We supply builders of warehouse systems, and several of them want a low-profile jacking robot to put into their own installations. It drives under a loaded rack, lifts it and carries it away. Racks are up to 1.3 m square and weigh up to 1000 kg, with the centre of mass up to 60 mm off the middle. Their undersides stand 325 to 335 mm above the floor. We want 60 mm of lift in no more than 4 s, with the feet at least 25 mm clear. Empty, it has to turn on the spot in lanes 1200 mm wide. The robot must turn on the spot beneath a lifted rack while the rack keeps its heading. It must also be able to turn the rack a quarter turn within 4 s.

Laden, it should do 1.2 m/s and start over floor joints of up to 4 mm. It has to park within 15 mm, and read the code label under the middle of each rack before lifting. It runs on 48 V and works an 8 hour shift at a mean of 170 W. The existing charging stations press two sprung contacts against its front. Each is 20 mm wide and 8 mm high; they sit one above the other, 31 mm apart, centred 69 mm above the floor, and carry up to 30 A. Keep the robot under 330 kg so that our customers' hoists can handle it. It works indoors among people, so it will be assessed to ISO 3691-4.

We'll build about 300 a year at a middle price: sturdy and easy to repair, but no luxury. We're a steel fabricator with a small machine shop. There's no money for large press tools or moulds, and we have no machine that can bore a whole welded chassis in line.

## Design

**What the racks and the floor ask**

The lift raises 1000 kg of rack and about 75 kg of its own parts: 1075 × 9.81 = 10.5 kN. The laden robot weighs 1300 kg, or 12.8 kN. The lowest rack leaves 325 mm to drive under; the highest has to be raised from 335 mm.

**Decisions**

1. **A plan that turns in the lane.** A plain rectangle of 1020 x 720 mm sweeps a circle of 1249 mm, too wide for the lane. I keep a flat nose 200 mm wide, sweep the ends back by 22° and round the corners to 105 mm. The body then sweeps 1051 mm, and 1059 mm over the stop buttons, which leaves about 70 mm on each side.

2. **Two driven wheels at mid-length.** They turn the robot about its centre with two motors. Two steered drive units would also do it, but need four. Each wheel is 200 mm across, with polyurethane rubber on a C45 hub. Accelerating at 0.6 m/s² takes 780 N, and rolling at 2 % takes 255 N: 52 N m a wheel. A 1000 W motor with a 20:1 gearbox gives 60 N m, and 120 at peak. At 3000 rpm the wheel could run 1.57 m/s; I set 1.4.

3. **Grip that grows with the load.** Sprung drive wheels lose. Some 2200 N of grip at a friction of 0.6 asks about 3.7 kN of spring force, and the empty robot weighs only 2.9 kN, so it would stand on its drive wheels. Instead, each driven wheel shares a rocker with a rear castor, and a cross rocker carries the front castors. The chassis rests on three pivots and all six wheels follow the floor.

4. **Side pivots 170 mm behind the wheels.** With a centred load, a 4 mm joint under the front castors (75 mm wheels) asks about 2200 N. The driven wheels carry about 38 % of the weight. Their pull at the floor, 120 mm below the pivot, takes some of that off again, and about 2350 N of grip is left. The simplest place for the pivot is in line with the rear lift shaft, at 209 mm. There the joint asks about 2500 N and the grip is only 1650 N. Ballast can't make that up within the mass limit. So the rear shaft's housings carry the rocker journals 39 mm off centre.

5. **A crank for the lift.** Four screws of 5 mm lead would need only about 10 N m between them. But they need four nuts and a drive round every corner, past the wheels, and a missed switch drives them into their ends. A crank passes through its dead centres, 1 mm beyond each end of the stroke, and jams nothing.
   - Four 60 mm lever arms on two cross shafts swing 30° either side of level: 2 × 60 × sin 30° = 60 mm.
   - The crank has a throw of 31 mm. With friction I estimate 39 N m per kN at the worst point, so 10.5 kN ask 410 N m. The 280:1 gearbox is rated 550 N m; the motor gives 570 and its brake holds 1120.
   - The rod pulls with up to 12 kN. On the crank's 20 mm pin, 11 mm from its root, that is 168 MPa of bending before the notch. The force turns round the pin in each stroke, so the root has a 2.5 mm radius and a chamfered spacer clears it.
   - The rod's pull bends the 55 mm front shaft with 56 MPa.

6. **Shafts that tolerate a welded chassis.** The side walls are bored as loose plates, and welding pulls them. Spherical bearings take up the error, so the walls needn't be bored in line. Two guide posts with 0.2 mm of play keep the lift frame from swinging on its links.

7. **A turntable within the height.** The lift frame's underside is at 233 mm. A 15 mm plate with a 2 mm deep seat, a 40 mm slewing ring, a 9 mm flange and a 10 mm disc end at 305 mm. A 1000 kg rack 1.3 m square has about 280 kg m². The 400 W motor, through 30:1 and a 22-to-132-tooth gear pair, gives 190 N m, enough for a quarter turn in about 3.1 s. The ring's open bore lets a camera on the lift frame read the label without a slip ring.

8. **No gap for fingers.** The cover's hole is 608 mm and the disc 600 mm. A 60 mm skirt under the disc still reaches 3 mm below the cover's sheet at full lift, so the gap stays 4 mm.

9. **Energy and safety.** The shift needs 170 × 8 = 1360 Wh; the 48 V, 30 Ah battery holds 1440 Wh. The charging contacts lie behind a contactor and a blocking diode, so that no single fault makes them live. A laser scanner looks out of each end. The safety controller ramps the drives down, then removes their torque and closes the brakes.

10. **Leads that move.** Leads to the rockers and the lift frame are of drag-chain grade. Those to the lift frame hang free only between screwed clips; those to the rockers hang between the motors' plugs and clips on a bridge. Most long fixed runs lie in channels along the walls, power on the right and mostly signals on the left.

**Making it, 300 a year**

- Chassis, rockers and lift frame: laser-cut S355 plate. Tabs and slots place the chassis plates and the frame's lugs. Rocker bosses are bored after welding, and the slewing ring's seat is milled after welding.
- Levers: S355 plate, clocked by flats on the shafts, welded in pairs on a gauge block and reamed in line.
- Pivot journals and link pins: 42CrMo4, turned, induction hardened and ground.
- Covers: 2 mm DC01, laser-cut and folded. Only the small cover corners and the switch dishes are pressed, over simple forms.
- Pinion: 16MnCr5, hobbed and case hardened.
- Bought: motors, gearboxes, slewing ring, castors, bearings, battery, scanners and controls.

**Assembly and service**

1. Weld and coat the chassis; screw on the guide shelves.
2. Fit the lift drive, crank and rod.
3. Build shafts, links and lift frame on the bench, lower them in, and add the bearing housings from outside. The rod pin goes in by hand through a port in the wall.
4. Fit rockers, wheels and castors.
5. Fit slewing ring, pinion and flange.
6. Fit electrics and leads, the battery last.
7. Fit fascias, cover and disc.

The cover comes off with four screws and lifts over the disc. To change the battery the disc must come off too, another four screws, because it overhangs the battery by 18 mm.

**Check against the brief**

| Target | Verdict |
|---|---|
| 1000 kg, 60 mm off centre | Met on paper at rest: the front castors stay down until the load is 1300 × 170 / 1000 = 221 mm aft. A hard stop has to be worked out once the buyer gives the height of the centre of mass; the crank pin's life is open too |
| Under a 325 mm rack | Met: 305 mm |
| Lift 60 mm, feet 25 mm clear | Lift met; feet met on paper without tilt: 365 − 335 = 30 mm. With the load off centre, a tilt of 0.3° takes the spare 5 mm at the corner of a 1.3 m rack: play and give of wheels, lift and slewing ring have to be added up, and the gap measured |
| Lift in 4 s | Met: half a crank turn at 10.7 rpm is 2.8 s, about 3 s with ramps |
| Turn within 1200 mm, rack's heading held | Met: 1059 mm over the stop buttons. Heading met on paper: the turntable has no end stop and turns back at up to 90°/s; its accuracy is to be tested |
| Quarter turn in 4 s | Met on paper: 3.1 s |
| 1.2 m/s | Met: 1.4 m/s |
| 4 mm joints | Missed with the load 60 mm forward: about 2800 N asked, 1850 N of grip at a friction of 0.6. With a centred load the margin is thin, in grip and in the motors' peak torque: to be tested. For the forward load the front castors need larger wheels, and the side pivots a place nearer the driven wheels. Both have to be worked out for grip, for peak torque and for a hard stop in reverse with a tall load aft: they cost some reserve against tipping aft, and room above and around the castors, which already swivel close to the side walls and the fascia |
| Park within 15 mm; read the label | To be tested |
| 8 h at 170 W | Met on paper with a new, full battery; with only 6 % spare, to be tested |
| Charging station | Place met: contacts 31 mm apart, centred at 69 mm; at 78 x 16 mm they allow 29 mm sideways and 4 mm up or down. Their heating at 30 A is to be tested |
| Under 330 kg | Met on paper: 300 kg by adding up the pieces, to be weighed |
| ISO 3691-4 | To be assessed. Before that, the laden stopping distance has to be checked against the scanners' fields, and the sides, which two fields of 180° don't cover, need a safeguard while a rack turns |
| Middle price | Not costed |

Weak spots: from rest, a 5 mm sill already stops the laden robot. An ageing battery will need a top-up during the shift. A question to the buyer: may the robot then spend 10 minutes of it at a charging station, which bring 48 × 30 / 6 = 240 Wh? If not, it needs a larger battery, which costs room and mass. The crank pin's root needs a fatigue test.

The model that follows still shows the robot without these changes. It can't be released until the one for the floor joints is in, the safeguard for the sides is chosen and the battery is settled, as a larger one needs its room in the same chassis.

design.py (build123d, millimetres) builds the pieces and their assembly, and ends with product, the parts list, where each made piece names the folder of its shop programs. Its other words: bodies: what moves as one, the first standing still; joins: how the copies of a body hold; joints: a tree, each at 0 in the pose drawn; stops: copies that meet at the end of a range; loops: pins that close a linkage; couples: gears, screws, belts and cables; rolls: how it runs on the floor; cables: drawn only; order: each copy with the way it comes from, and how far; show: about six seconds of the product at work; along: threaded on before the wire is fixed; carries: the load of its use; yearly: how many are made in a year; spec: the ratings, loads, sizes and flows of such a product; drives: what moves each axis; tools: tool points with their payload. Part 1 of 4:

FILE: design.py
"""Jacking warehouse robot: two driven wheels and four castors on three rockers, a crank lift of 60 mm and a turntable.

The front is at -x and the robot's left at -y. Flat pieces lie on z = 0, turned pieces stand along z.
"""

import math
from functools import cache

from build123d import *


def sin(degrees):
    return math.sin(math.radians(degrees))


def cos(degrees):
    return math.cos(math.radians(degrees))


def tan(degrees):
    return math.tan(math.radians(degrees))


def polar(radius, angle, about=(0, 0)):
    return (about[0] + radius * cos(angle), about[1] + radius * sin(angle))


def bearing_of(start, end):
    return math.degrees(math.atan2(end[1] - start[1], end[0] - start[0]))


def circle_of(count, diameter, start=0, about=(0, 0)):
    return [polar(diameter / 2, start + 360 * k / count, about) for k in range(count)]


def four(x, y, about=(0, 0)):
    return [(about[0] + a * x, about[1] + b * y) for a in (-1, 1) for b in (-1, 1)]


def angle_opposite(side, a, b):
    return math.degrees(math.acos((a * a + b * b - side * side) / (2 * a * b)))


# ---------------------------------------------------------------- sizes

LENGTH, WIDTH, HEIGHT = 1020, 720, 305
SIDES = (-1, 1)  # left, right
CLEAR = {3: 3.4, 4: 4.5, 5: 5.5, 6: 6.6, 8: 9, 10: 11, 12: 13.5}  # ISO 273 clearance holes
PITCH = {3: 0.5, 4: 0.7, 5: 0.8, 6: 1, 8: 1.25, 10: 1.5, 12: 1.75}
TAP_DRILL, TAP_ROOM = {3: 2.5, 4: 3.3, 5: 4.2, 6: 5, 8: 6.8, 10: 8.5, 12: 10.2}, 3  # pitches drilled past a blind thread
CAP_HEAD = {3: (5.5, 2.5), 4: (7, 3), 5: (8.5, 4), 6: (10, 5), 8: (13, 6), 10: (16, 8), 12: (18, 10)}  # ISO 4762: head, key
SUNK_HEAD = 2.24  # ISO 10642: head over thread diameter
M4_NUT, M4_WASHER, M4_WAVE, M5_WAVE = (4, 7, 3.2), (4.3, 9, 0.8), (4.3, 9, 0.5), (5.3, 11, 0.5)  # ISO 4032, ISO 7089, DIN 137
M10_WASHER = (10.5, 30, 2.5)  # ISO 7093
LEAD_IN = 0.5
RUNNING, TIGHT = 0.04, 0.04  # off a shaft that runs, on a pin that is pressed in
DOWEL_SEAT = {6: 5.97, 10: 9.97}  # reamers for bought pins that are pressed in
WELD_PLAY = 0.3  # round a piece that is welded into a cut hole or slot
PLATE_OVER = 0.9  # EN 10029: so much thicker may plate of 10 mm be rolled

# Top cover
SKIN_T, SKIN_R = 2, 2
COVER_TOP, RIM_CHAMFER, LIP_Z, SKIRT_Z = 300, 18, 250, 25
NOSE_HALF, FACET_ANGLE, CORNER_R = 100, 22, 105
SKIRT_HALF, SKIRT_ANGLE, SKIRT_ROOT_R = 216, 16, 30
MITRE_GAP, CORNER_LAND = 0.8, 27
CORNER_TURN = 90 - FACET_ANGLE
CORNER_X = LENGTH / 2 - (WIDTH / 2 - NOSE_HALF) * tan(FACET_ANGLE) - CORNER_R * tan(CORNER_TURN / 2)
CORNER_Y = WIDTH / 2 - CORNER_R
FACET_L = (WIDTH / 2 - NOSE_HALF) / cos(FACET_ANGLE) - CORNER_R * tan(CORNER_TURN / 2)
COVER_SCREWS = four(343, 316)
WELL_D, WELL_BORE, WELL_H, WELL_FLOOR = 27, 21, 13, 4
RIB_T, RIB_H, RIB_END = 4, 20, 12
WINDOW_L, WINDOW_H, WINDOW_Z, WINDOW_R = 200, 72, 213, 3
WINDOW_RIM, WINDOW_T = 8, 3  # glued rim behind the skirt
INSET_PLAY = 0.3  # round a window or lens in its opening

# Fascias; the rear one is like the front one, with a charging socket and a brake release in place of charging block and display
FASCIA_INSET, FASCIA_TOP, FASCIA_END_X, KINK_R = 3, 275, 200, 10
FASCIA_X = LENGTH / 2 - FASCIA_INSET
KINK_Y = NOSE_HALF - FASCIA_INSET * tan(FACET_ANGLE / 2)
SLOT_Z, SLOT_H, SLOT_END_U = 157, 34, 130  # u runs along a facet from the nose
NOTCH_W, NOTCH_TOP = 40, 201
LINER_X, LINER_Y, LINER_H, LINER_KEY_HOLE = 452, 40, 44, 11  # its back wall, its end beside the scanner, its height inside
LAMP_U, LAMP_Z = 125, 216
LAMP_OUTLINE = [(-76, 22), (-38, -23), (46, -23), (70, 22)]
LAMP_R, LENS_PROUD, LENS_BACK = 4, 1, 10
LENS_L, LENS_H, LENS_POCKET = 156, 54, (112, 24, 6, 8)
LAMP_STUDS, LAMP_STUD_HOLE, LAMP_STUD_SEAT = [(-68, -4), (68, -4)], 5.3, (10, 2)  # the seat takes the stud's head
LAMP_BOARD, BOARD_T = (150, 32), 1.6
DISH_U, DISH_Z, DISH_D, DISH_DEPTH, DISH_RIM = 89, 73, 68, 16, 7
SWITCH_HOLE = 22.3  # IEC 60947-5-1, 22 mm
BLOCK_L, BLOCK_H, BLOCK_T, BLOCK_Z = 120, 58, 8, 69
BLOCK_SCREWS, BLOCK_COUNTERBORE = four(52, 20), 8
BLOCK_OPENING = (84, 52)
CONTACT_L, CONTACT_H, CONTACT_T, CONTACT_R, CONTACT_PROUD = 78, 16, 4, 3.5, 0.5
CONTACT_ROWS, CONTACT_SCREWS = (15.5, -15.5), [(-30, 0), (30, 0)]
CONTACT_POST, POST_SEAT, POST_THREAD, POST_HOLE, TERMINAL_TURN = (10, 13), (10.1, 2), (5, 8), 11, 30  # silver-soldered into the contact's back
TERMINAL_RING, TERMINAL_BARREL, TERMINAL_SLEEVE = (5.3, 9.5, 1), (5.6, 7.5, 13.7), (6.7, 8.3, 21.8)  # barrel and sleeve: diameter, from, to
SERVICE_Y, SERVICE_Z, SOCKET_DEEP = 60, 215, 24  # charging socket and brake release in the rear nose
DISPLAY_X, DISPLAY_Z, DISPLAY_BEZEL, DISPLAY_CUT = -305, 123, (48, 21), (45, 18)
FOOT_W, FOOT_L, FOOT_T, FOOT_HOLE, FOOT_SLOT, FOOT_NOSE_Y, FOOT_SIDE_X = 24, 36, 4, 25, 10, 85, 288

# Chassis
BASE_T, DECK, BASE_INSET = 8, 35, 8
WALL_T, WALL_IN, WALL_TOP = 12, 228, 220
WALL_OUT = WALL_IN + WALL_T
FRONT_X, REAR_X = -306, 274  # outer faces of the bulkheads
FRONT_TOP = 180
ARCH_HALF, ARCH_TOP, ACCESS_D = 56, 165, 120
PIN_PORT_ROOM = 3  # round the rod pin's head, which goes straight in through the wall
FLOOR_RIB_X, FLOOR_RIB_TOP, FLOOR_RIB_END, FLOOR_RIB_HALF = -46, 105, 62, 100  # its rear face; its top at the middle and at the walls, and the level part
FLOOR_RIB_HOLE = (24, 58)  # for the lift switches' leads: diameter, height
TAB_L, TAB_DEEP, WALL_TABS, BULKHEAD_TABS, BRACKET_TABS = 40, 6, (-260, -150, 140, 230), (-140, 140), (-250, -110)  # in slots of the base plate
CHANNEL_L, CHANNEL_W, CHANNEL_H, CHANNEL_IN, CHANNEL_SCREWS, CHANNEL_TIES = 280, 36, 18, 250, (-125, 125), (-110, 0, 110)  # for the cables, beside each wall
BRIDGE_X, BRIDGE = -218, (440, 25, 3, 44, 479)  # for the cables, from wall to wall: span, depth, sheet, width, length
WHEEL_NOTCHES = ((112, 246), (45, 238))  # half length and floor: for the wheel, and for its gearbox's screws
CASTOR_HOLE_D, CASTOR_MOUTH = 138, 80
COVER_POST_D, COVER_POST_L = 25, COVER_TOP - SKIN_T - WELL_H - DECK
COVER_POST_THREAD, TRAY_POST_THREAD = (10, 20), (6, 15)  # diameter, depth
SPEAKER_AT, SPEAKER_SCREWS, GRILLE_HOLE, GRILLE_PCD = (130, -40), four(27, 27), 10, 40

# Suspension
# With 1000 kg all wheels stay down until the load stands 210 mm off centre any way, or, centred 1.2 m high, until 1.9 m/s2 any way.
# The load may stand 75 mm off centre. Laden, the controller ramps and corners at 0.6 m/s2 and stops at 1.0; the spring brakes give 1.2.
ROCKER_T, ROCKER_Y = 20, 260
SHAFT_Z, SHAFT_XS = 120, (-105, 209)
PIVOT_AT, CROSS_Z, PIVOT_D, PIVOT_ROOT_R, PIVOT_SPIGOT = (170, SHAFT_Z), 90, 35, 3, 10
ECCENTRIC = SHAFT_XS[1] - PIVOT_AT[0]  # in a pivot housing, from the rear lift shaft to the rocker's journal
PIVOT_FLANGE_D, PIVOT_FLANGE_T, PIVOT_SCREWS = 96, 10, circle_of(4, 78, 45)
SIDE_FLANGE_D, SIDE_SCREWS = 126, circle_of(4, 108, 45)
PIVOT_BUSH = (35, 39, 16, 47, 2)  # ISO 3547-1: bore, outside, length, flange, its thickness
BUSH_BEND = 2  # the radius under its flange, at most
BOSS_D, BOSS_L, SHIM_D, SHIM_T, END_PLAY = 52, 48, 45, 2.5, 0.3
BOSS_START = PIVOT_FLANGE_T + PIVOT_BUSH[4]
PIVOT_CLIP_Z = BOSS_START + BOSS_L + PIVOT_BUSH[4] + END_PLAY + SHIM_T
ROCKER_OFF = ROCKER_Y - WALL_OUT
STOP_D, STOP_L, BUFFER_BORE = 22, 42, 21.6  # a buffer is stretched over its sleeve
SIDE_STOP, CROSS_STOP = polar(125, -16), polar(100, 8)  # from the pivot
STOP_FOOT = (40, ROCKER_OFF - 2)  # diameter, height
# A side rocker swings freely for 2 degrees, as a ramp of 5 % asks, and then meets its buffer. The cross rocker is held between its two, at 40 kN m a radian.
ROCK, SIDE_BUFFER_D, SIDE_WINDOW, CROSS_BUFFER_D, CROSS_WINDOW = 2.6, 34, 43, 50, 49.5
ROCKER_HEAD_R, BELLY_Z, ARM_TOP = 68, 46, 166
CASTOR_X, CASTOR_Y, CASTOR_H, CASTOR_WHEEL_D, CASTOR_TRAIL = 374, 232, 105, 75, 20
CASTOR_PLATE, CASTOR_PLATE_T, CASTOR_SCREWS, PAD_T, PAD_THREAD = 100, 6, four(40, 40), 20, (8, 12)
ARM_Z, PAD_TAB = CASTOR_H + PAD_T, (30, 16)  # the tab: its width and depth in the pad's notch

# Wheel drives
WHEEL_D, WHEEL_W, TRACK, HUB_D = 200, 50, 630, 176
AXLE_Z = WHEEL_D / 2
WEB_T, WEB_OFF, RIM_BORE = 14, 6, 156
OUTPUT_D, OUTPUT_PILOT, OUTPUT_SCREWS = 80, 30, circle_of(8, 64)
GEARBOX_PILOT = 95
WHEEL_RATIO, WHEEL_BOX_FLANGE, WHEEL_BOX_SCREWS, WHEEL_BOX_BACK = 20, (130, 10), circle_of(8, 115, 22.5), 70
WHEEL_BOX_OUT = TRACK / 2 - WHEEL_W / 2 + WEB_OFF - ROCKER_Y
MOTOR_FRAME = {80: (70, 90, 19, 35, 6), 60: (50, 70, 14, 30, 5)}  # IEC 60072: pilot, bolt circle, shaft, its length, screw
MOTOR_FLANGE_T, MOTOR_KEY = 8, {80: (6, 2.5), 60: (5, 2)}  # DIN 6885: width, height over the shaft
WHEEL_MOTOR, LIFT_MOTOR, TURN_MOTOR = (80, 160), (80, 145), (60, 125)  # frame, length

# Lift
STROKE, LEVER, SWING = 60, 60, 30
SHAFT_D, SHAFT_L = 55, 402  # 1000 kg bend the front one by 56 MPa at its welds
FLAT_AT, FLAT_ANGLE = 24.5, 240  # the flats that clock the levers face the way in which the shaft is bent least
LEVER_T, HUB_R, EYE_R, CLEVIS_GAP, LINK_T = 10, 38, 19, 22, 20
LINK_L, LINK_Y, ROD_Y, TIE_Y, TIE_HALF = 110, 170, 115, -115, 14
PIN_D, PIN_HEAD, PIN_BUSH = 20, (26, 4), (20, 23, 20)
KEEPER_AT, KEEPER_R, KEEPER_LOBE, PULLER_THREAD = (0, 22), 7, 11, (8, 12)  # the rod pin's flag and screw, from its axis
# Each pair of cheeks is welded clamped on a gauge block, which holds the gap within 0.5; a link is 21.3 thick at most.
# As rolled and welded a clevis is 40.5 to 44.3 wide, and shims fill the pin's grip of 44.8 to suit.
CLEVIS_W, LINK_SHIM = CLEVIS_GAP + 2 * LEVER_T, (PIN_D, 28, 2.5)
PIN_GRIP = CLEVIS_W + LINK_SHIM[2] + END_PLAY
CIRCLIP = {20: (19, 1.2, 1.3), 35: (33, 1.5, 1.6)}  # DIN 471: groove, thickness, groove width
CIRCLIP_RING = {20: (2.6, 4, 4, 3.6), 35: (3.9, 5.6, 5, 5)}  # its width, the lugs' height and width, the gap
# The shafts run in spherical bearings, so that the welded walls needn't be bored in line.
SHAFT_BEARING = (25, 42, 20, 16, 35.5)  # ISO 12240-1 GE25: bore, outside, widths, ball
JOURNAL_SHANK, JOURNAL_HOLE, JOURNAL_COLLAR, SHAFT_FLOAT = 40, 45, (30, 2), 1
BEARING_Y = SHAFT_L / 2 + JOURNAL_COLLAR[1] + SHAFT_FLOAT + SHAFT_BEARING[2] / 2
HOUSING_D, HOUSING_PLAY, HOUSING_FLANGE, HOUSING_SCREWS = 55, 0.1, (82, 6), circle_of(4, 68, 45)
HOUSING_L, HOUSING_SEAT, HOUSING_ROOM = WALL_OUT - BEARING_Y + SHAFT_BEARING[3] / 2, SHAFT_BEARING[1] - TIGHT, (38, 6)
# The crank turns freely through both dead centres, 1 mm past the stroke's ends; the guide posts' catches lie 2 mm further out.
CRANK_AT, THROW, ROD_L, ROD_ARM_DOWN, CATCH_GAP = (-228, 105), 31, 110.5, 280, 3
CRANK_D, CRANK_T, CRANK_BORE = 100, 20, 14
CRANK_ROOT_R, CRANK_SPACER = 2.5, (28, 3)  # the radius at the pin's root, and the ring that covers it
ROD_BEARING, ROD_EYE_R = (20, 35, 16, 12, 29), 26  # ISO 12240-1 GE20
ROD_SEAT = ROD_BEARING[1] - TIGHT
LIFT_RATIO, LIFT_BOX_D, LIFT_BOX_SCREWS, LIFT_BOX_BACK, LIFT_BOX_OUT = 280, 124, circle_of(8, 110, 22.5), 119, 31
BRACKET_T, BRACKET_R, BRACKET_BAY = 15, 70, 33  # the radius by which its tail passes round the front shaft
CRANK_Y = ROD_Y - ROD_BEARING[2] / 2 - CRANK_SPACER[1] - CRANK_T
BRACKET_Y = CRANK_Y - LIFT_BOX_OUT
FRONT_SHAFT = (SHAFT_XS[0], SHAFT_Z)
LEVER_DOWN, TIE_DOWN = 180 + SWING, 90 + SWING
ROD_PIN = polar(LEVER, ROD_ARM_DOWN, FRONT_SHAFT)
CRANK_DOWN = bearing_of(CRANK_AT, ROD_PIN) + angle_opposite(ROD_L, THROW, math.dist(CRANK_AT, ROD_PIN))
CRANK_PIN = polar(THROW, CRANK_DOWN, CRANK_AT)
LEVER_TIPS = [polar(LEVER, LEVER_DOWN, (x, SHAFT_Z)) for x in SHAFT_XS]
TIE_PINS = [polar(LEVER, TIE_DOWN, (x, SHAFT_Z)) for x in SHAFT_XS]
FRAME_Z, FRAME_T, FRAME_HALF, FRAME_BORE = 233, 15, (195, 220), 90
FRAME_TOP, FRAME_CLAMPS = FRAME_Z + FRAME_T, four(60, 200)  # the holes by which it is held for milling
LUG_DROP, LUG_W, LUG_TAB = FRAME_Z - LEVER_TIPS[0][1] - LINK_L, 44, (24, 12)
GUIDE_X, GUIDE_Y, GUIDE_BUSH, GUIDE_PLAY = 100, 195, (30, 34, 20), 0.2  # the play lets a wall lean half a degree
SHELF_W, SHELF_T, SHELF_TOP, SHELF_SCREWS, SHELF_THREAD = 60, 20, 215, (-20, 20), (8, 15)
GUIDE_COLLAR = (44, FRAME_Z - SHELF_TOP - CATCH_GAP)
GUIDE_L = GUIDE_COLLAR[1] + SHELF_T + STROKE + 2 * CATCH_GAP
GUIDE_THREADS, STOP_WASHER = ((12, 24), (10, 20)), (44, 14)
PROBE_D, PROBE_L, PROBE_GAP, PROBE_PLUG = 12, 60, 3, (15, 20)  # IEC 60947-5-2, M12 x 1, with the nut of its M12 plug
STAND_Y, STAND_T, STAND_W, STAND_FOOT, STAND_SCREWS = 143, 4, 30, 55, [(0, -26), (0, -44)]
PROBE_ZS = [FRAME_Z - GUIDE_L - STOP_WASHER[1] + 5 + rise for rise in (0, STROKE)]

# Turntable
DISC_D, DISC_BORE, DISC_T, DISC_GAP, DISC_TURN = 600, 250, 10, 4, -9
DISC_SKIRT_H = STROKE  # at full lift it still reaches 3 mm below the cover's sheet
DISC_SCREWS, DISC_DOWELS = circle_of(4, 284), circle_of(2, 284, 112.5)
FLAG_R, FLAG_ANGLE, FLAG_SCREWS, ZERO_NOTCH_D = 261, -45, [(-11, 0), (11, 0)], 8
FLAG_SEATS = 4  # the flag fits at each quarter turn
FLAG = (40, 18, 6)
CENTRE_D, CENTRE_TOP, CENTRE_STEP, CENTRE_BORE, CENTRE_SCREWS = 248, 298, (228, 6), 186, circle_of(8, 207, 12)
CENTRE_COUNTERBORE = 10
MASK_D, MASK_BORE, MASK_T, MASK_SPACER, MASK_SCREWS = 184, 100, 3, 12, circle_of(4, 136)
MODULE, RING_TEETH, PINION_TEETH, BACKLASH = 3, 132, 22, 0.1
RING_BORE, RACE_D, BALL_D, RING_H, RING_STEP = 260, 320, 14, 35, 5
RING_INNER_SCREWS, RING_INNER_DOWELS = circle_of(8, 285, 22.5), circle_of(2, 285)
RING_OUTER_SCREWS, RING_OUTER_DOWELS = circle_of(8, 356, 22.5), circle_of(1, 356)  # the screws centre the flange, one dowel clocks it
DIAMOND_PIN = (10, 13.5, 6)  # head, its height, shank
TABLE_FLANGE_D, TABLE_FLANGE_BORE, TABLE_FLANGE_T, DOWEL_SHANK = 400, 254, 9, 9
TABLE_LAND = (306, 1)  # what is left of the flange's underside once its seat is milled
RING_Z, RING_SEAT_D = HEIGHT - DISC_T - TABLE_FLANGE_T - RING_H - RING_STEP, 326  # the seat that is milled into the lift frame
GEAR_Z = RING_Z + RING_STEP
PINION_ANGLE, PINION_W, PINION_BORE, KEY, PINION_WASHER = 25, 32, 20, (6, 25), (30, 4)  # DIN 6885 key
KEYWAY = PINION_BORE / 2 + 2.8  # from the axis
PINION_AT = polar(MODULE * (RING_TEETH + PINION_TEETH) / 2, PINION_ANGLE)
PINION_TURN = PINION_ANGLE + 180 - RING_TEETH / PINION_TEETH * (DISC_TURN + 180 / RING_TEETH - PINION_ANGLE)
TURN_RATIO, TURN_BOX, TURN_PILOT, TURN_SCREWS, TURN_BOX_BACK = 30, 80, 60, four(32, 32), 52
TURN_PAD, TURN_COUNTERBORE = (88, 1, 9), (11, 6.5)  # the gearbox's milled seat: side, depth, corner
TURN_BOX_Z = FRAME_Z + TURN_PAD[1]
GUARD_HALF, GUARD_T, GUARD_H, GUARD_LEGS = 44, 3, 37, (94, 48)
CAMERA_SEAT, CAMERA_SCREWS = (88, 27, 3, 40, 152), [(-30, 0), (30, 0)]  # span, depth, sheet, width, length
CAMERA_SEAT_SCREWS, CAMERA_TURN = [(-66, 0), (66, 0)], -45
HANGER_X, HANGER, HANGER_SCREWS = 90, (120, 40, 3, 24, 170), [(-74, 0), (74, 0)]  # for the lift frame's leads: span, depth, sheet, width, length

# Electrics
BATTERY, BATTERY_X, PAN_H, PAN_PLAY = (139, 270, 230), 351, 30, 0.8
BATTERY_STEP = (33, 52)  # length and depth; the disc's skirt comes down in it
GRIP_WELL, GRIP_D, GRIP_Y = (84, 60, 42), 16, 85
BATTERY_PAD, PAD_SQUEEZED = (40, 60, 7), 5
STRAP_Z = DECK + SKIN_T + BATTERY[2] + PAD_SQUEEZED
STRAP_T, STRAP_W, STRAP_LIP, STRAP_PLAY, STRAP_SCREWS = 3, 70, 35, 1.5, (-22, 22)
TRAY_T, TRAY_XS, TRAY_WING_XS, TRAY_HALF, TRAY_WING = 5, (-418, -290), (-399, -309), 225, 300
TRAY_TOP = FRONT_TOP + TRAY_T
TRAY_SCREWS = [(FRONT_X + WALL_T / 2, y) for y in (-180, -45, 45, 180)]
TRAY_POSTS, TRAY_POST_D = [(-405, -45), (-405, 45)], 16
DRIVERS_AT = {"left": (-360, -90), "turn": (-360, 0), "right": (-360, 90), "lift": (-360, 180)}
POWER_BOX_AT, IO_AT, IO_BOARD, IO_SCREWS, IO_SPACER = (-354, 264), (-355, -220), (70, 140), four(30, 65), 10
CONTACTORS_AT, SAFETY_AT, CHOPPER_AT, DIODE_AT = [(-256, 295), (-198, 295), (-140, 295)], (-200, -322), (-215, 190), (-398, -108)
CONTROLLER_AT, CONVERTER_AT, FUSE_AT, ANTENNA_AT = (-225, 125), (-225, 200), (210, 202), (-75, 193)  # x and z on a wall
SCANNER_X, SCANNER_SCREWS, SCANNER_WINDOW = 464, four(22, 26), (48, 80)
SCANNER_Z = SLOT_Z - sum(SCANNER_WINDOW) / 2
SCANNER_SEAT, SCANNER_SEAT_SCREWS = (84, SCANNER_Z - DECK - 4, 4, 64, 136), four(58, 16)
SCANNER_SEAT_X = 459
PLUG_L, MOUNT_PAD, MOUNT_AXIS, MOUNT_LOOP = 8, (19, 2.5), 7.5, (10.6, 1, 3.6)  # the loop: inside, band, width
CLIP_BAND, CLIP_LINER, CLIP_BEND, CLIP_HOLE, CLIP_LEGS = (12, 0.8), (14.4, 1.5, 0.8), 1.5, 5.3, 1.8  # DIN 3016 P-clips; the liner: width, thickness, lips
CLIP_SIZES = {5: (11.5, 3.62, 272), 9: (13, 5.03, 283)}  # by the lead's diameter: from it to the screw, and the liner's straight and its arc
UP, DOWN = (0, 0, 1), (0, 0, -1)
PX, MX, PY, MY = (1, 0, 0), (-1, 0, 0), (0, 1, 0), (0, -1, 0)


def plug_row(names, start, step, way, d):
    return {name: (tuple(s + k * t for s, t in zip(start, step)), way, d) for k, name in enumerate(names.split())}


# Bought boxes: case, mounting plate, its holes and screw, and each keyed plug's place, direction and diameter.
DRIVER = dict(case=(96, 64, 42), plate=(96, 86, 4), holes=[(-30, -38), (30, 38)], screw=4,
              plugs={**plug_row("encoder motor", (48, -15, 20), (0, 30, 0), PX, 16), **plug_row("supply safe_in bus_in", (-30, -15, 42), (30, 0, 0), UP, 14),
                     **plug_row("speed safe_out bus_out", (-30, 15, 42), (30, 0, 0), UP, 14)})
POWER_BOX = dict(case=(64, 68, 35), plate=(86, 68, 4), holes=[(-37.5, -25), (-37.5, 25), (37.5, -25), (37.5, 25)], screw=4,
                 plugs={**plug_row("left turn right lift", (24, -24, 35), (-16, 0, 0), UP, 13), **plug_row("chopper plus charger dock_minus", (24, -8, 35), (-16, 0, 0), UP, 13),
                        **plug_row("converter minus release interlock", (24, 8, 35), (-16, 0, 0), UP, 13), **plug_row("to_contactor from_contactor dock", (24, 24, 35), (-16, 0, 0), UP, 13)})
CONTROLLER = dict(case=(140, 130, 45), plate=(140, 166, 3), holes=four(63, 75), screw=5,
                  plugs={**plug_row("drives io front_scan camera speaker", (-40, 65, 15), (20, 0, 0), PY, 12),
                         **plug_row("display supply safety radio battery rear_scan", (-50, 65, 35), (20, 0, 0), PY, 12)})
CONVERTER = dict(case=(110, 60, 30), plate=(140, 60, 3), holes=[(-63, 0), (63, 0)], screw=5, plugs=plug_row("supply enable safety controller io", (-40, -30, 15), (20, 0, 0), MY, 12))
CHOPPER = dict(CONVERTER, plugs={"bus": ((-40, 0, 30), UP, 14)})
SAFETY = dict(case=(110, 45, 90), plate=(134, 45, 3), holes=[(-61, 0), (61, 0)], screw=5,
              plugs={**plug_row("k1 k2 k3 supply drives link release", (-45, 12, 90), (15, 0, 0), UP, 12),
                     **plug_row("front_stop front_scanner left_speed right_speed reset rear_stop rear_scanner", (-45, -12, 90), (15, 0, 0), UP, 12)})
FUSE = dict(case=(74, 32, 30), plate=(104, 32, 3), holes=[(-45, -9), (45, -9)], screw=5, plugs={"battery": ((-37, 8, 20), MX, 14), "load": ((37, 8, 20), PX, 14)})
RADIO = dict(FUSE, case=(74, 32, 24), plugs={**plug_row("left right", (6, 16, 15), (16, 0, 0), PY, 10), "link": ((-37, 7, 17), MX, 10)})
DIODE = dict(case=(50, 32, 20), plate=(76, 32, 3), holes=[(-32, 0), (32, 0)], screw=5, plugs=plug_row("anode cathode", (-13, 0, 20), (26, 0, 0), UP, 12))
CONTACTOR = dict(can=(44, 60), plate=(20, 76, 4), holes=[(0, -31), (0, 31)], screw=5,
                 plugs={**plug_row("a b", (0, -12, 60), (0, 24, 0), UP, 12), "coil_and_mirror": ((14, 0, 60), UP, 7)})
BATTERY_PLUGS = {**plug_row("plus minus", (-10, BATTERY[1] / 2, 208), (40, 0, 0), PY, 18), "bus": ((0, -BATTERY[1] / 2, 208), MY, 12)}
SCANNER_PLUGS = plug_row("system data", (-14, 38, 22), (20, 0, 0), PY, 14)
CAMERA_PLUGS = {"link": ((0, 22, 12), PY, 10)}
SPEAKER_PLUGS = {"link": ((0, 0, 33), UP, 8)}
DISPLAY_PLUGS = {"link": ((0, 0, -18), DOWN, 7)}
SWITCH_DEEP, SWITCH_BLOCK_L, TERMINAL_PITCH = 47, 38, 12
# The boards' sockets: where each stands, and its poles.
IO_SOCKETS = {"supply": (-24, -48, 2), "link": (-24, -24, 3), "lamp_1": (-24, 24, 2), "lamp_2": (-24, 48, 2),
              "lamp_3": (24, -48, 2), "lamp_4": (24, -24, 2), "down": (24, 0, 3), "up": (24, 24, 3), "zero": (24, 48, 3)}
LAMP_SOCKET = (0, 9)


def motor_plugs(frame, length):
    return plug_row("encoder motor", (0, frame / 2, 20 - length), (0, 0, 30), PY, 17)


# ---------------------------------------------------------------- features

def round_bar(d, z0, z1, at=((0, 0),), mode=Mode.ADD):
    with Locations(*[(x, y, (z0 + z1) / 2) for x, y in at]):
        Cylinder(d / 2, abs(z1 - z0), mode=mode)


def drill(d, z0, z1, at=((0, 0),)):
    round_bar(d, z0, z1, at, Mode.SUBTRACT)


def countersink(thread, top, at):
    with Locations(*[(x, y, top) for x, y in at]):
        CounterSinkHole(CLEAR[thread] / 2, SUNK_HEAD * thread / 2, counter_sink_angle=90)


def blind_thread(d, depth, face):
    """A thread down into a face, with the tap drill's hole and point beyond it."""
    core, drilled = TAP_DRILL[d] / 2, depth + TAP_ROOM * PITCH[d]
    section = outline((0, 0), (d / 2, 0), (d / 2, -depth), (core, -depth), (core, -drilled), (0, -drilled - core / tan(59)), on=Plane(face * Location(Plane.XZ)))
    revolve(section, Axis(face.position, Plane(face).z_dir), mode=Mode.SUBTRACT)


def slab(length, width, z0, z1, r=0, at=(0, 0), mode=Mode.ADD):
    with BuildSketch(Plane.XY.offset(z0)) as plan:
        with Locations(at):
            RectangleRounded(length, width, r) if r else Rectangle(length, width)
    extrude(plan.sketch, z1 - z0, mode=mode)


def outline(*corners, on=Plane.XY):
    """A polygon; a third number on a corner is its radius."""
    with BuildSketch() as shape:
        Polygon(*[c[:2] for c in corners], align=None)
        for x, y, r in (c for c in corners if len(c) > 2):
            fillet(shape.vertices().sort_by_distance((x, y, 0))[0], r)
    face = shape.face()
    return on * (face if face.normal_at().Z > 0 else -face)


def turn(*profile):
    """Revolves a half section of (radius, z) about z."""
    revolve(outline(*profile, on=Plane.XZ), Axis.Z)


def arm(start, start_r, end, end_r):
    """Two round ends joined by their tangents."""
    side = math.degrees(math.acos((start_r - end_r) / math.dist(start, end)))
    left, right = bearing_of(start, end) + side, bearing_of(start, end) - side
    with BuildSketch() as shape:
        Polygon(polar(start_r, right, start), polar(end_r, right, end), polar(end_r, left, end), polar(start_r, left, start), align=None)
        for centre, r in ((start, start_r), (end, end_r)):
            with Locations(centre):
                Circle(r)
    return shape.sketch


def bend(root, x0, x1, angle, t=SKIN_T, r=SKIN_R):
    """Bends sheet that lies on root's z = 0 and runs along its y: toward -z, or toward +z for a negative angle. Gives the place where it runs on."""
    axis_z = -r if angle > 0 else t + r
    edge = outline((x0, 0), (x1, 0), (x1, t), (x0, t), on=Plane(root * Location(Plane.XZ)))
    revolve(edge, Axis((root * Pos(0, 0, axis_z)).position, Plane(root).x_dir * (-1 if angle > 0 else 1)), abs(angle))
    return root * Pos(0, 0, axis_z) * Rot(-angle, 0, 0) * Pos(0, 0, -axis_z)


def flange(root, *corners, t=SKIN_T):
    extrude(outline(*corners, on=Plane(root)), t)


def leg(root, width, length, t=SKIN_T):
    flange(root, (-width / 2, 0), (width / 2, 0), (width / 2, length), (-width / 2, length), t=t)
    return root * Pos(0, length, 0)


def plugs(table):
    for at, way, d in table.values():
        with Locations(Plane(at, z_dir=way)):
            Cylinder(d / 2, 2 * PLUG_L)


def gear_outline(teeth):
    """Involute teeth of 20 degrees; the first one points along x."""
    pitch = MODULE * teeth / 2
    base, tip, root = pitch * cos(20), pitch + MODULE, pitch - 1.25 * MODULE
    involute = lambda r: math.degrees(math.tan(math.acos(base / r)) - math.acos(base / r))
    half = lambda r: math.degrees((math.pi * MODULE / 2 - BACKLASH) / (2 * pitch)) + involute(pitch) - involute(max(r, base))
    low, step, edges = max(root, base), 360 / teeth, []
    for a in (k * step for k in range(teeth)):
        for way in SIDES:
            edges.append(Edge.make_three_point_arc(*[polar(r, a + way * half(r)) for r in (low, (low + tip) / 2, tip)]))
            if low > root:
                edges.append(Edge.make_line(polar(root, a + way * half(low)), polar(low, a + way * half(low))))
        edges.append(Edge.make_three_point_arc(polar(tip, a - half(tip)), polar(tip, a), polar(tip, a + half(tip))))
        edges.append(Edge.make_three_point_arc(polar(root, a + half(low)), polar(root, a + step / 2), polar(root, a + step - half(low))))
    return Face(Wire.combine(edges)[0])


# ---------------------------------------------------------------- places

def facing(origin, way):
    """A place whose z points along way and whose y points up."""
    return Location(Plane(origin, x_dir=Vector(UP).cross(Vector(way)), z_dir=way))


def upright(at, y, t, angle=0):
    """For a plate t thick that stands lengthwise about y, with its origin at (x, z)."""
    return Pos(at[0], y + t / 2, at[1]) * Rot(90, 0, 0) * Rot(0, 0, angle)


def on_wall(side, at):
    return facing((at[0], side * WALL_OUT, at[1]), (0, side, 0))


def on_facet(side, u, z):
    """On the outside of the front fascia's left or right facet."""
    return facing((-FASCIA_X, side * KINK_Y, z), (-cos(FACET_ANGLE), side * sin(FACET_ANGLE), 0)) * Pos(-side * u, 0, 0)


def over(place, points, z=0):
    return [place * Pos(x, y, z) for x, y in points]


def under(place, points, z=0):
    return [place * Pos(x, y, z) * FLIP for x, y in points]


def spots(place, points):
    """Where points of a place lie in plan."""
    return [tuple(p.position)[:2] for p in over(place, points)]


HERE, FLIP = Location(), Rot(180, 0, 0)
ENDS = (HERE, Rot(0, 0, 180))  # front, rear
NOSE = facing((-FASCIA_X, 0, 0), MX)
BLOCK = NOSE * Pos(0, BLOCK_Z, 0)
CONTACTS = [BLOCK * Pos(0, y, BLOCK_T + CONTACT_PROUD - CONTACT_T) for y in CONTACT_ROWS]
CONTACT_POSTS = [contact * Pos(0, 0, POST_SEAT[1]) * FLIP for contact in CONTACTS]
TERMINALS = [post * Pos(0, 0, CONTACT_POST[1]) * Rot(0, 0, TERMINAL_TURN) * spin for post, spin in zip(CONTACT_POSTS, ENDS)]
SERVICE = [NOSE * Pos(side * SERVICE_Y, SERVICE_Z, 0) for side in SIDES]
CHARGE_SOCKET, RELEASE = [ENDS[1] * place for place in SERVICE]
DISPLAY = facing((DISPLAY_X, FASCIA_INSET - WIDTH / 2, DISPLAY_Z), MY)
LAMPS = [end * on_facet(side, LAMP_U, LAMP_Z) for end in ENDS for side in SIDES]
LAMP_BOARDS = [lamp * Pos(0, 0, -LENS_BACK - BOARD_T) for lamp in LAMPS]
DISHES = [end * on_facet(side, DISH_U, DISH_Z) for end in ENDS for side in SIDES]
SELECTOR, FRONT_STOP, RESET, REAR_STOP = [dish * Pos(0, 0, -DISH_DEPTH) for dish in DISHES]
FEET = [end * foot for end in ENDS for side in SIDES for foot in (
    Pos(SKIN_T - FASCIA_X, side * FOOT_NOSE_Y, DECK), Pos(-FOOT_SIDE_X, side * (WIDTH / 2 - FASCIA_INSET - SKIN_T), DECK) * Rot(0, 0, -90 * side))]
LINERS = [end * Location(Plane((-LINER_X, 0, SLOT_Z), x_dir=(0, side, 0), z_dir=MX)) for end in ENDS for side in SIDES]
PIVOTS = [*[on_wall(side, PIVOT_AT) for side in SIDES], facing((FRONT_X, 0, CROSS_Z), MX)]
SIDE_STOP_AT = (PIVOT_AT[0] + SIDE_STOP[0], PIVOT_AT[1] + SIDE_STOP[1])
CROSS_STOPS = [(side * CROSS_STOP[0], CROSS_Z + CROSS_STOP[1]) for side in SIDES]
STOPS = [on_wall(side, SIDE_STOP_AT) for side in SIDES] + over(facing((FRONT_X, 0, 0), MX), CROSS_STOPS)
CASTORS = [Pos(way * CASTOR_X, side * CASTOR_Y, CASTOR_H) for way in (1, -1) for side in SIDES]
PADS = [castor * Rot(0, 0, angle) for castor, angle in zip(CASTORS, (-90, 90, 0, 0))]  # each with its notch under its rocker
WHEEL_BOXES = [facing((0, side * ROCKER_Y, AXLE_Z), (0, side, 0)) for side in SIDES]
WHEELS = [box * Pos(0, 0, WHEEL_BOX_OUT - WEB_OFF) for box in WHEEL_BOXES]
WHEEL_MOTORS = [box * Pos(0, 0, -WHEEL_BOX_BACK) for box in WHEEL_BOXES]
LIFT_BOX = facing((CRANK_AT[0], BRACKET_Y, CRANK_AT[1]), PY)
LIFT_MOTOR_AT = LIFT_BOX * Pos(0, 0, -LIFT_BOX_BACK)
CRANK_SPIN = Rot(0, 0, 180 - CRANK_DOWN)
CRANK = LIFT_BOX * Pos(0, 0, LIFT_BOX_OUT) * CRANK_SPIN
HOUSINGS = [on_wall(side, (x, SHAFT_Z)) for x in SHAFT_XS for side in SIDES]
JOURNALS, SHAFT_BEARINGS = ([housing * Pos(0, 0, y - WALL_OUT) for housing in HOUSINGS] for y in (SHAFT_L / 2, BEARING_Y))
LOWER_EYES = [(tip, side * LINK_Y) for tip in LEVER_TIPS for side in SIDES]
UPPER_EYES = [((x, z + LINK_L), y) for (x, z), y in LOWER_EYES]
EYES = [*LOWER_EYES, *UPPER_EYES, *[(pin, TIE_Y) for pin in TIE_PINS], (ROD_PIN, ROD_Y)]
CHEEKS = [way * (CLEVIS_GAP + LEVER_T) / 2 for way in SIDES]
SHAFTS = [upright((x, SHAFT_Z), 0, 0, FLAT_ANGLE) for x in SHAFT_XS]
LEVERS = {name: [(x, y + cheek, angle) for x in xs for y in ys for cheek in CHEEKS] for name, xs, ys, angle in (
    ("Lever", SHAFT_XS, (-LINK_Y, LINK_Y), LEVER_DOWN), ("Tie lever", SHAFT_XS, [TIE_Y], TIE_DOWN), ("Rod lever", SHAFT_XS[:1], [ROD_Y], ROD_ARM_DOWN))}
PINS = [facing((x, y + math.copysign(CLEVIS_W / 2, y), z), (0, -math.copysign(1, y), 0)) for (x, z), y in EYES[:-1]]
ROD_PIN_AT = upright(ROD_PIN, ROD_Y, CLEVIS_W, ROD_ARM_DOWN)
GUIDES = [(GUIDE_X, side * GUIDE_Y) for side in SIDES]
SHELF_HOLES = [(GUIDE_X + x, SHELF_TOP - SHELF_T / 2) for x in SHELF_SCREWS]
CHANNELS = [Pos(0, side * WALL_IN, WALL_TOP) * spin for side, spin in zip(SIDES, ENDS[::-1])]
CHANNEL_HOLES = [(x, WALL_T / 2) for x in CHANNEL_SCREWS]
BRIDGE_AT = Pos(BRIDGE_X, 0, WALL_TOP + BRIDGE[2]) * Rot(0, 0, 90) * FLIP
BRIDGE_TOP, BRIDGE_HOLES = WALL_TOP + BRIDGE[2] - BRIDGE[1], [(side * (WALL_IN + WALL_T / 2), 0) for side in SIDES]
STAND = Pos(GUIDE_X, STAND_Y, DECK)
PROBES = [*[facing((GUIDE_X, GUIDE_Y - STOP_WASHER[0] / 2 - PROBE_GAP, z), PY) for z in PROBE_ZS], Pos(-FLAG_R, 0, HEIGHT - DISC_T - FLAG[2] - PROBE_GAP)]
TURN_BOX_AT = Pos(*PINION_AT, TURN_BOX_Z)
TURN_INPUT = Location(Plane((0, -TURN_BOX_BACK, -TURN_BOX / 2), x_dir=UP, z_dir=PY))
TURN_MOTOR_AT = TURN_BOX_AT * TURN_INPUT * Rot(0, 0, 180)
PINION = Pos(*PINION_AT, GEAR_Z) * Rot(0, 0, PINION_TURN)
TABLE = Rot(0, 0, DISC_TURN)
RING_DOWELS = over(HERE, RING_INNER_DOWELS, RING_Z - DOWEL_SHANK) + under(TABLE, RING_OUTER_DOWELS, GEAR_Z + RING_H + DOWEL_SHANK)
FLAG_AT = Rot(0, 0, FLAG_ANGLE) * Pos(FLAG_R, 0, 0)
CAMERA_SEAT_AT = Pos(0, 0, FRAME_Z) * Rot(0, 0, CAMERA_TURN) * FLIP
CAMERA = Pos(0, 0, FRAME_Z - CAMERA_SEAT[1]) * Rot(0, 0, CAMERA_TURN)
HANGER_AT, HANGER_Z = Pos(HANGER_X, 0, FRAME_Z) * Rot(0, 0, 90) * FLIP, FRAME_Z - HANGER[1] - HANGER[2]
SCANNER_SEATS = [end * Pos(-SCANNER_SEAT_X, 0, DECK) * Rot(0, 0, 90) for end in ENDS]
SCANNERS = [end * Pos(-SCANNER_X, 0, SCANNER_Z) * Rot(0, 0, 180) for end in ENDS]  # each looks along its x, out of its own end
DRIVERS = {name: Pos(*at, TRAY_TOP) for name, at in DRIVERS_AT.items()}
POWER_BOX_ON, IO_ON = Pos(*POWER_BOX_AT, TRAY_TOP), Pos(*IO_AT, TRAY_TOP + IO_SPACER)
CONTACTORS, SAFETY_ON, SPEAKER_ON, CHOPPER_ON = [Pos(*at, DECK) for at in CONTACTORS_AT], *[Pos(*at, DECK) for at in (SAFETY_AT, SPEAKER_AT, CHOPPER_AT)]
CONTROLLER_ON, RADIO_ON, CONVERTER_ON, FUSE_ON = on_wall(-1, CONTROLLER_AT), on_wall(-1, FUSE_AT), on_wall(1, CONVERTER_AT), on_wall(1, FUSE_AT)
ANTENNAS = [on_wall(side, ANTENNA_AT) for side in SIDES]
BATTERY_ON, DIODE_ON = Pos(BATTERY_X, 0, DECK + SKIN_T), Pos(*DIODE_AT, DECK) * Rot(0, 0, -90)
MOUNT_ROWS = [  # cable ties: the piece that they stick on, the way its face looks, the way the cables run, and the places
    ("Base plate-1", UP, PX, [(x, -5, DECK) for x in (-175, -110, 35)]),
    ("Base plate-1", UP, PY, [(x, y, DECK) for x, y in ((-205, -110), (95, -105), (165, -185), (165, 10), (165, 115), (245, -60), (450, 105))]),
    ("Side wall-1", PY, PX, [(x, -WALL_IN, z) for x, z in ((0, 185), (150, 191))]),
    ("Side wall-1", PY, UP, [(x, -WALL_IN, z) for x, z in ((95, 75), (165, 75), (245, 80))]),
    ("Side wall-2", MY, PX, [(-255, WALL_IN, 185)]),
    ("Side wall-2", MY, UP, [(65, WALL_IN, 150)]),
    ("Front bulkhead-1", PX, UP, [(FRONT_X + WALL_T, -196, 105)]),
    ("Rear bulkhead-1", MX, PY, [(REAR_X - WALL_T, y, z) for y, z in ((-195, 65), (-60, 65), (65, 70))]),
    ("Cable bridge-1", UP, PY, [(-228, -172, BRIDGE_TOP)]),
]
MOUNTS = [(host, Location(Plane(at, x_dir=along, z_dir=out))) for host, out, along, row in MOUNT_ROWS for at in row]
CLIP_X = BRIDGE_X + 12
CLIP_ROWS = [
    ("Cable bridge-1", UP, 5, MY, [(CLIP_X, y, BRIDGE_TOP) for y in (-49, -26)]),
    ("Cable bridge-1", UP, 5, PY, [(CLIP_X, y, BRIDGE_TOP) for y in (-15, 40, 63)]),
    ("Cable bridge-1", UP, 9, MY, [(CLIP_X, -74, BRIDGE_TOP)]),
    ("Cable bridge-1", UP, 9, PY, [(CLIP_X, y, BRIDGE_TOP) for y in (15, 88)]),
    ("Cable bridge-1", DOWN, 9, PX, [(CRANK_AT[0], y, BRIDGE_TOP - BRIDGE[2]) for y in (-110, 10, 115)]),
    ("Cable hanger-1", DOWN, 5, MY, [(HANGER_X, y, HANGER_Z) for y in (-33, -10)]),
    ("Cable hanger-1", DOWN, 5, PY, [(HANGER_X, 35, HANGER_Z)]),
    ("Cable hanger-1", DOWN, 9, PY, [(HANGER_X, 10, HANGER_Z)]),
    ("Lift frame-1", DOWN, 5, MY, [(x, y, FRAME_Z) for x, y in ((-195, 0), (-50, -92), (60, -92))]),
    ("Driver tray-1", DOWN, 5, MX, [(-365, y, FRONT_TOP) for y in (-130, -25, 80, 185)]),
]
CLIPS = [(host, d, Location(Plane(at, x_dir=to_screw, z_dir=out))) for host, out, d, to_screw, row in CLIP_ROWS for at in row]
SMALL_CLIPS, LARGE_CLIPS = ([place for _, d, place in CLIPS if d == size] for size in CLIP_SIZES)


def clip_screws(host=None):
    return [place * Pos(CLIP_SIZES[d][0], 0, CLIP_LEGS) for on, d, place in CLIPS if host in (on, None)]


def clip_holes(host, place=HERE):
    """In the plan of the piece that stands at place."""
    return [tuple((place.inverse() * screw).position)[:2] for screw in clip_screws(host)]


# ---------------------------------------------------------------- covers

def body_plan(inset, kink_r=0):
    """The body's outline, so far inside the cover's."""
    nose = (LENGTH / 2 - inset, NOSE_HALF - inset * tan(FACET_ANGLE / 2))
    corner = (CORNER_X + (CORNER_R - inset) * tan(CORNER_TURN / 2), WIDTH / 2 - inset, CORNER_R - inset)
    quarter = [(*nose, kink_r) if kink_r else nose, corner]
    return outline(*[(a * c[0], b * c[1], *c[2:]) for a, b in ((1, 1), (-1, 1), (-1, -1), (1, -1)) for c in quarter[::a * b]])


RIM_START = RIM_CHAMFER + (SKIN_T + SKIN_R) * tan(22.5)  # from the outline to the first bend
RIM_SLOPE = RIM_CHAMFER / cos(45) - 2 * (SKIN_T + SKIN_R) * tan(22.5)
RIM_FOOT = COVER_TOP - RIM_START  # where the upright wall begins


def rim(root, length, mitres, wall=None):
    """One straight of the cover's rim: a bend, the chamfer, a bend and the wall. mitres: which ends meet the next straight."""
    cut = lambda inset: [way * (length / 2 - (inset * tan(FACET_ANGLE / 2) + MITRE_GAP / 2 if mitre else 0)) for way, mitre in zip(SIDES, mitres)]
    (a0, a1), (b0, b1) = cut(RIM_START - SKIN_R * sin(45)), cut(SKIN_T + SKIN_R * (1 - cos(45)))
    slope = bend(root, a0, a1, 45)
    flange(slope, (a0, 0), (a1, 0), (b1, RIM_SLOPE), (b0, RIM_SLOPE))
    lip = RIM_FOOT - LIP_Z
    flange(bend(slope * Pos(0, RIM_SLOPE, 0), b0, b1, 45), (b0, 0), (b1, 0), (b1, lip), *(wall or []), (b0, lip))


def make_top_cover():
    lip, hem, land = RIM_FOOT - LIP_Z, RIM_FOOT - SKIRT_Z, CORNER_R - CORNER_LAND
    root_x = SKIRT_HALF + (hem - lip) * tan(SKIRT_ANGLE)
    skirt = [(root_x, lip, SKIRT_ROOT_R), (SKIRT_HALF, hem), (-SKIRT_HALF, hem), (-root_x, lip, SKIRT_ROOT_R)]
    top = Pos(0, 0, COVER_TOP - SKIN_T)
    with BuildPart() as cover:
        with BuildSketch(Plane(top)):
            add(body_plan(RIM_START))
            for x, y in four(CORNER_X, CORNER_Y):  # the corner pieces are welded in here
                ways = [bearing_of((0, 0), (math.copysign(cos(a), x), math.copysign(sin(a), y))) for a in (FACET_ANGLE, 90)]
                with BuildSketch(mode=Mode.SUBTRACT):
                    add(outline((x, y), *[polar(2 * CORNER_R, a, (x, y)) for a in ways]))
                    with Locations((x, y)):
                        Circle(land, mode=Mode.SUBTRACT)
            Circle(DISC_D / 2 + DISC_GAP, mode=Mode.SUBTRACT)
            with Locations(*COVER_SCREWS):
                Circle(WELL_BORE / 2, mode=Mode.SUBTRACT)
        extrude(amount=SKIN_T)
        for end in ENDS:
            rim(top * end * Pos(0, WIDTH / 2 - RIM_START, 0), 2 * CORNER_X, (False, False), skirt)
            rim(top * end * Rot(0, 0, 90) * Pos(0, LENGTH / 2 - RIM_START, 0), 2 * NOSE_HALF, (True, True))
            for side in SIDES:
                kink = top * end * Pos(-LENGTH / 2, side * NOSE_HALF, 0) * Rot(0, 0, 90 - side * FACET_ANGLE)
                rim(kink * Pos(side * FACET_L / 2, -RIM_START, 0), FACET_L, (side > 0, side < 0))
        with BuildSketch(Plane.XZ):
            with Locations((0, WINDOW_Z)):
                RectangleRounded(WINDOW_L, WINDOW_H, WINDOW_R)
        extrude(amount=WIDTH, both=True, mode=Mode.SUBTRACT)
    return cover.part


def corner_section(inset, inner_r, bottom):
    """The cover's outer face round a corner, so far inside it, as (radius, z, rounding) from the top at z = 0."""
    back = inset * tan(22.5)
    r = SKIN_R + SKIN_T - inset
    return [(inner_r, -inset), (CORNER_R - RIM_CHAMFER - back, -inset, r), (CORNER_R - inset, -RIM_CHAMFER - back, r), (CORNER_R - inset, bottom)]


def make_cover_corner():
    """Pressed, welded into the cover and dressed flush."""
    edges = CORNER_R - CORNER_LAND, LIP_Z - COVER_TOP
    with BuildPart() as corner:
        revolve(outline(*corner_section(0, *edges), *corner_section(SKIN_T, *edges)[::-1], on=Plane.XZ), Axis.Z, CORNER_TURN)
    return corner.part

def make_screw_well():
    with BuildPart() as well:
        round_bar(WELL_D, 0, WELL_H)
        drill(WELL_BORE, WELL_FLOOR, WELL_H)
        drill(CLEAR[10], 0, WELL_FLOOR)
    return well.part


def make_cover_rib():
    """Runs from well to well and carries the cover where the disc's hole weakens it; it hangs from y = 0."""
    half = COVER_SCREWS[-1][1] - WELL_D / 2
    with BuildPart() as rib:
        extrude(outline((-half, 0), (-half, -RIB_END), (-half * 0.8, -RIB_H), (half * 0.8, -RIB_H), (half, -RIB_END), (half, 0)), RIB_T)
    return rib.part


def make_side_window():
    with BuildPart() as window:
        slab(WINDOW_L + 2 * WINDOW_RIM, WINDOW_H + 2 * WINDOW_RIM, -SKIN_T - WINDOW_T, -SKIN_T, WINDOW_RIM)
        slab(WINDOW_L - 2 * INSET_PLAY, WINDOW_H - 2 * INSET_PLAY, -SKIN_T, 0, WINDOW_R)
    return window.part


def lamp_outline(side):
    return outline(*[(-side * x, y, LAMP_R) for x, y in LAMP_OUTLINE])


def opening(place, sketch):
    extrude(Plane(place) * sketch, 3 * SKIN_T, both=True, mode=Mode.SUBTRACT)


@cache
def plain_fascia():
    with BuildPart() as fascia:
        with BuildSketch(Plane.XY.offset(SKIRT_Z)):
            add(body_plan(FASCIA_INSET, KINK_R + SKIN_T))
            add(body_plan(FASCIA_INSET + SKIN_T, KINK_R), mode=Mode.SUBTRACT)
            with Locations((-FASCIA_END_X, 0)):
                Rectangle(LENGTH, LENGTH, align=(Align.MIN, Align.CENTER), mode=Mode.SUBTRACT)
        extrude(amount=FASCIA_TOP - SKIRT_Z)
        slot_end = SLOT_END_U - SLOT_H / 2
        with BuildSketch(Plane.XY.offset(SLOT_Z)):  # the scanner's slot
            add(outline(*[tuple((on_facet(side, slot_end, 0) * Pos(0, 0, out)).position)[:2] for side in SIDES for out in (60 * side, -60 * side)]))
        extrude(amount=SLOT_H / 2, both=True, mode=Mode.SUBTRACT)
        opening(NOSE, outline(*[(x, z, 3) for x, z in ((-NOTCH_W / 2, SLOT_Z), (NOTCH_W / 2, SLOT_Z), (NOTCH_W / 2, NOTCH_TOP), (-NOTCH_W / 2, NOTCH_TOP))]))
        for side in SIDES:
            drill_at(on_facet(side, slot_end, SLOT_Z), SLOT_H)
            drill_at(on_facet(side, DISH_U, DISH_Z), DISH_D)
            opening(on_facet(side, LAMP_U, LAMP_Z), lamp_outline(side))
    return fascia.part


def drill_at(place, d):
    with Locations(place):
        Cylinder(d / 2, 6 * SKIN_T, mode=Mode.SUBTRACT)


def rounded_box(length, width, r):
    return outline(*[(x * length / 2, y * width / 2, r) for x, y in ((-1, -1), (1, -1), (1, 1), (-1, 1))])


def make_rear_fascia():
    with BuildPart() as fascia:
        add(plain_fascia())
        for place in SERVICE:
            drill_at(place, SWITCH_HOLE)
    return fascia.part


def make_front_fascia():
    with BuildPart() as fascia:
        add(plain_fascia())
        opening(BLOCK, rounded_box(*BLOCK_OPENING, 4))
        opening(DISPLAY, rounded_box(*DISPLAY_CUT, 1))
        for place in over(BLOCK, BLOCK_SCREWS):
            drill_at(place, 5.4)  # for a clinch nut M4
    return fascia.part


def make_slot_liner():
    """A channel behind half of the scanner's slot, which keeps hands and dirt out. Its x runs from the robot's middle outward."""
    depth = FASCIA_X - SKIN_T - LINER_X - SKIN_T - SKIN_R
    kink = NOSE_HALF - (FASCIA_INSET + SKIN_T) * tan(FACET_ANGLE / 2)
    end = kink + (depth - 2) / tan(FACET_ANGLE)
    with BuildPart() as liner:
        slab(end - LINER_Y, LINER_H - 2 * SKIN_R, 0, SKIN_T, at=((end + LINER_Y) / 2, 0))
        for way, spin in zip((1, -1), ENDS):
            root = bend(spin * Pos(0, LINER_H / 2 - SKIN_R, 0), *sorted((way * LINER_Y, way * end)), -90)
            flange(root, (way * LINER_Y, 0), (way * end, 0), (way * end, 2), (way * kink, depth, KINK_R), (way * LINER_Y, depth))
        with Locations(Plane((FOOT_NOSE_Y, 0, FASCIA_X - SKIN_T - FOOT_HOLE - LINER_X), z_dir=PY)):
            Cylinder(LINER_KEY_HOLE / 2, 2 * LINER_H, mode=Mode.SUBTRACT)  # over the foot's screw
    return liner.part


def make_fascia_foot():
    with BuildPart() as foot:
        extrude(outline((0, -FOOT_W / 2), (FOOT_L, -FOOT_W / 2, 5), (FOOT_L, FOOT_W / 2, 5), (0, FOOT_W / 2)), FOOT_T)
        with BuildSketch():
            with Locations((FOOT_HOLE, 0)):
                SlotOverall(FOOT_SLOT, CLEAR[6])
        extrude(amount=FOOT_T, mode=Mode.SUBTRACT)
    return foot.part


def dish_section(behind):
    """The dish's face from its hole outward, or the face so far behind it."""
    back, lip_r = behind * tan(22.5), DISH_D / 2 - 1
    return [(SWITCH_HOLE / 2, -DISH_DEPTH - behind), (lip_r - DISH_DEPTH + SKIN_T + back, -DISH_DEPTH - behind, SKIN_R + behind),
            (lip_r + back, -SKIN_T - behind, SKIN_R + SKIN_T - behind), (DISH_D / 2 + DISH_RIM, -SKIN_T - behind)]


def make_switch_dish():
    with BuildPart() as dish:
        turn(*dish_section(0), *dish_section(SKIN_T)[::-1])
    return dish.part


def make_left_lens():
    with BuildPart() as lens:
        slab(LENS_L, LENS_H, -LENS_BACK, -SKIN_T, 6)
        with BuildSketch(Plane.XY.offset(-SKIN_T)):
            add(lamp_outline(-1))
            offset(amount=-INSET_PLAY)
        extrude(amount=SKIN_T + LENS_PROUD)
        slab(*LENS_POCKET[:2], -LENS_BACK, LENS_POCKET[2] - LENS_BACK, LENS_POCKET[3], mode=Mode.SUBTRACT)
        drill(LAMP_STUD_HOLE, -LENS_BACK, -SKIN_T, LAMP_STUDS)
        drill(LAMP_STUD_SEAT[0], -SKIN_T - LAMP_STUD_SEAT[1], -SKIN_T, LAMP_STUDS)
    return lens.part


def make_right_lens():
    with BuildPart() as lens:
        add(mirror(make_left_lens(), Plane.YZ, mode=Mode.PRIVATE))
    return lens.part


def make_lamp_board():
    with BuildPart() as board:
        slab(*LAMP_BOARD, 0, BOARD_T)
        drill(LAMP_STUD_HOLE, 0, BOARD_T, LAMP_STUDS)
    return board.part


def make_charging_block():
    floor = BLOCK_T + CONTACT_PROUD - CONTACT_T
    with BuildPart() as block:
        slab(BLOCK_L, BLOCK_H, 0, BLOCK_T, 2)
        for y in CONTACT_ROWS:
            slab(CONTACT_L + 2 * INSET_PLAY, CONTACT_H + 2 * INSET_PLAY, floor, BLOCK_T, CONTACT_R, (0, y), Mode.SUBTRACT)
            drill(CLEAR[4], 0, floor, [(x, y) for x, _ in CONTACT_SCREWS])
            drill(POST_HOLE, 0, floor, [(0, y)])
        drill(CLEAR[4], 0, BLOCK_T, BLOCK_SCREWS)
        drill(BLOCK_COUNTERBORE, BLOCK_T / 2, BLOCK_T, BLOCK_SCREWS)
    return block.part


def make_charging_contact():
    with BuildPart() as contact:
        slab(CONTACT_L, CONTACT_H, 0, CONTACT_T, CONTACT_R)
        countersink(4, CONTACT_T, CONTACT_SCREWS)
        drill(POST_SEAT[0], 0, POST_SEAT[1])
    return contact.part


def make_contact_post():
    """Carries the charging current through the block; the lead's terminal is screwed straight onto its end."""
    d, length = CONTACT_POST
    with BuildPart() as post:
        round_bar(d, 0, length)
        blind_thread(*POST_THREAD, Pos(0, 0, length))
    return post.part


# ---------------------------------------------------------------- chassis

def slots(length, width, t, at):
    """For tabs of that size, through a plate."""
    for place in at:
        slab(length + WELD_PLAY, width + WELD_PLAY, 0, t, at=place, mode=Mode.SUBTRACT)


def tabs(length, depth, t, at):
    """They stand out of a plate's edge, along y; a negative depth points down."""
    for x, y in at:
        slab(length, abs(depth), 0, t, at=(x, y + depth / 2))
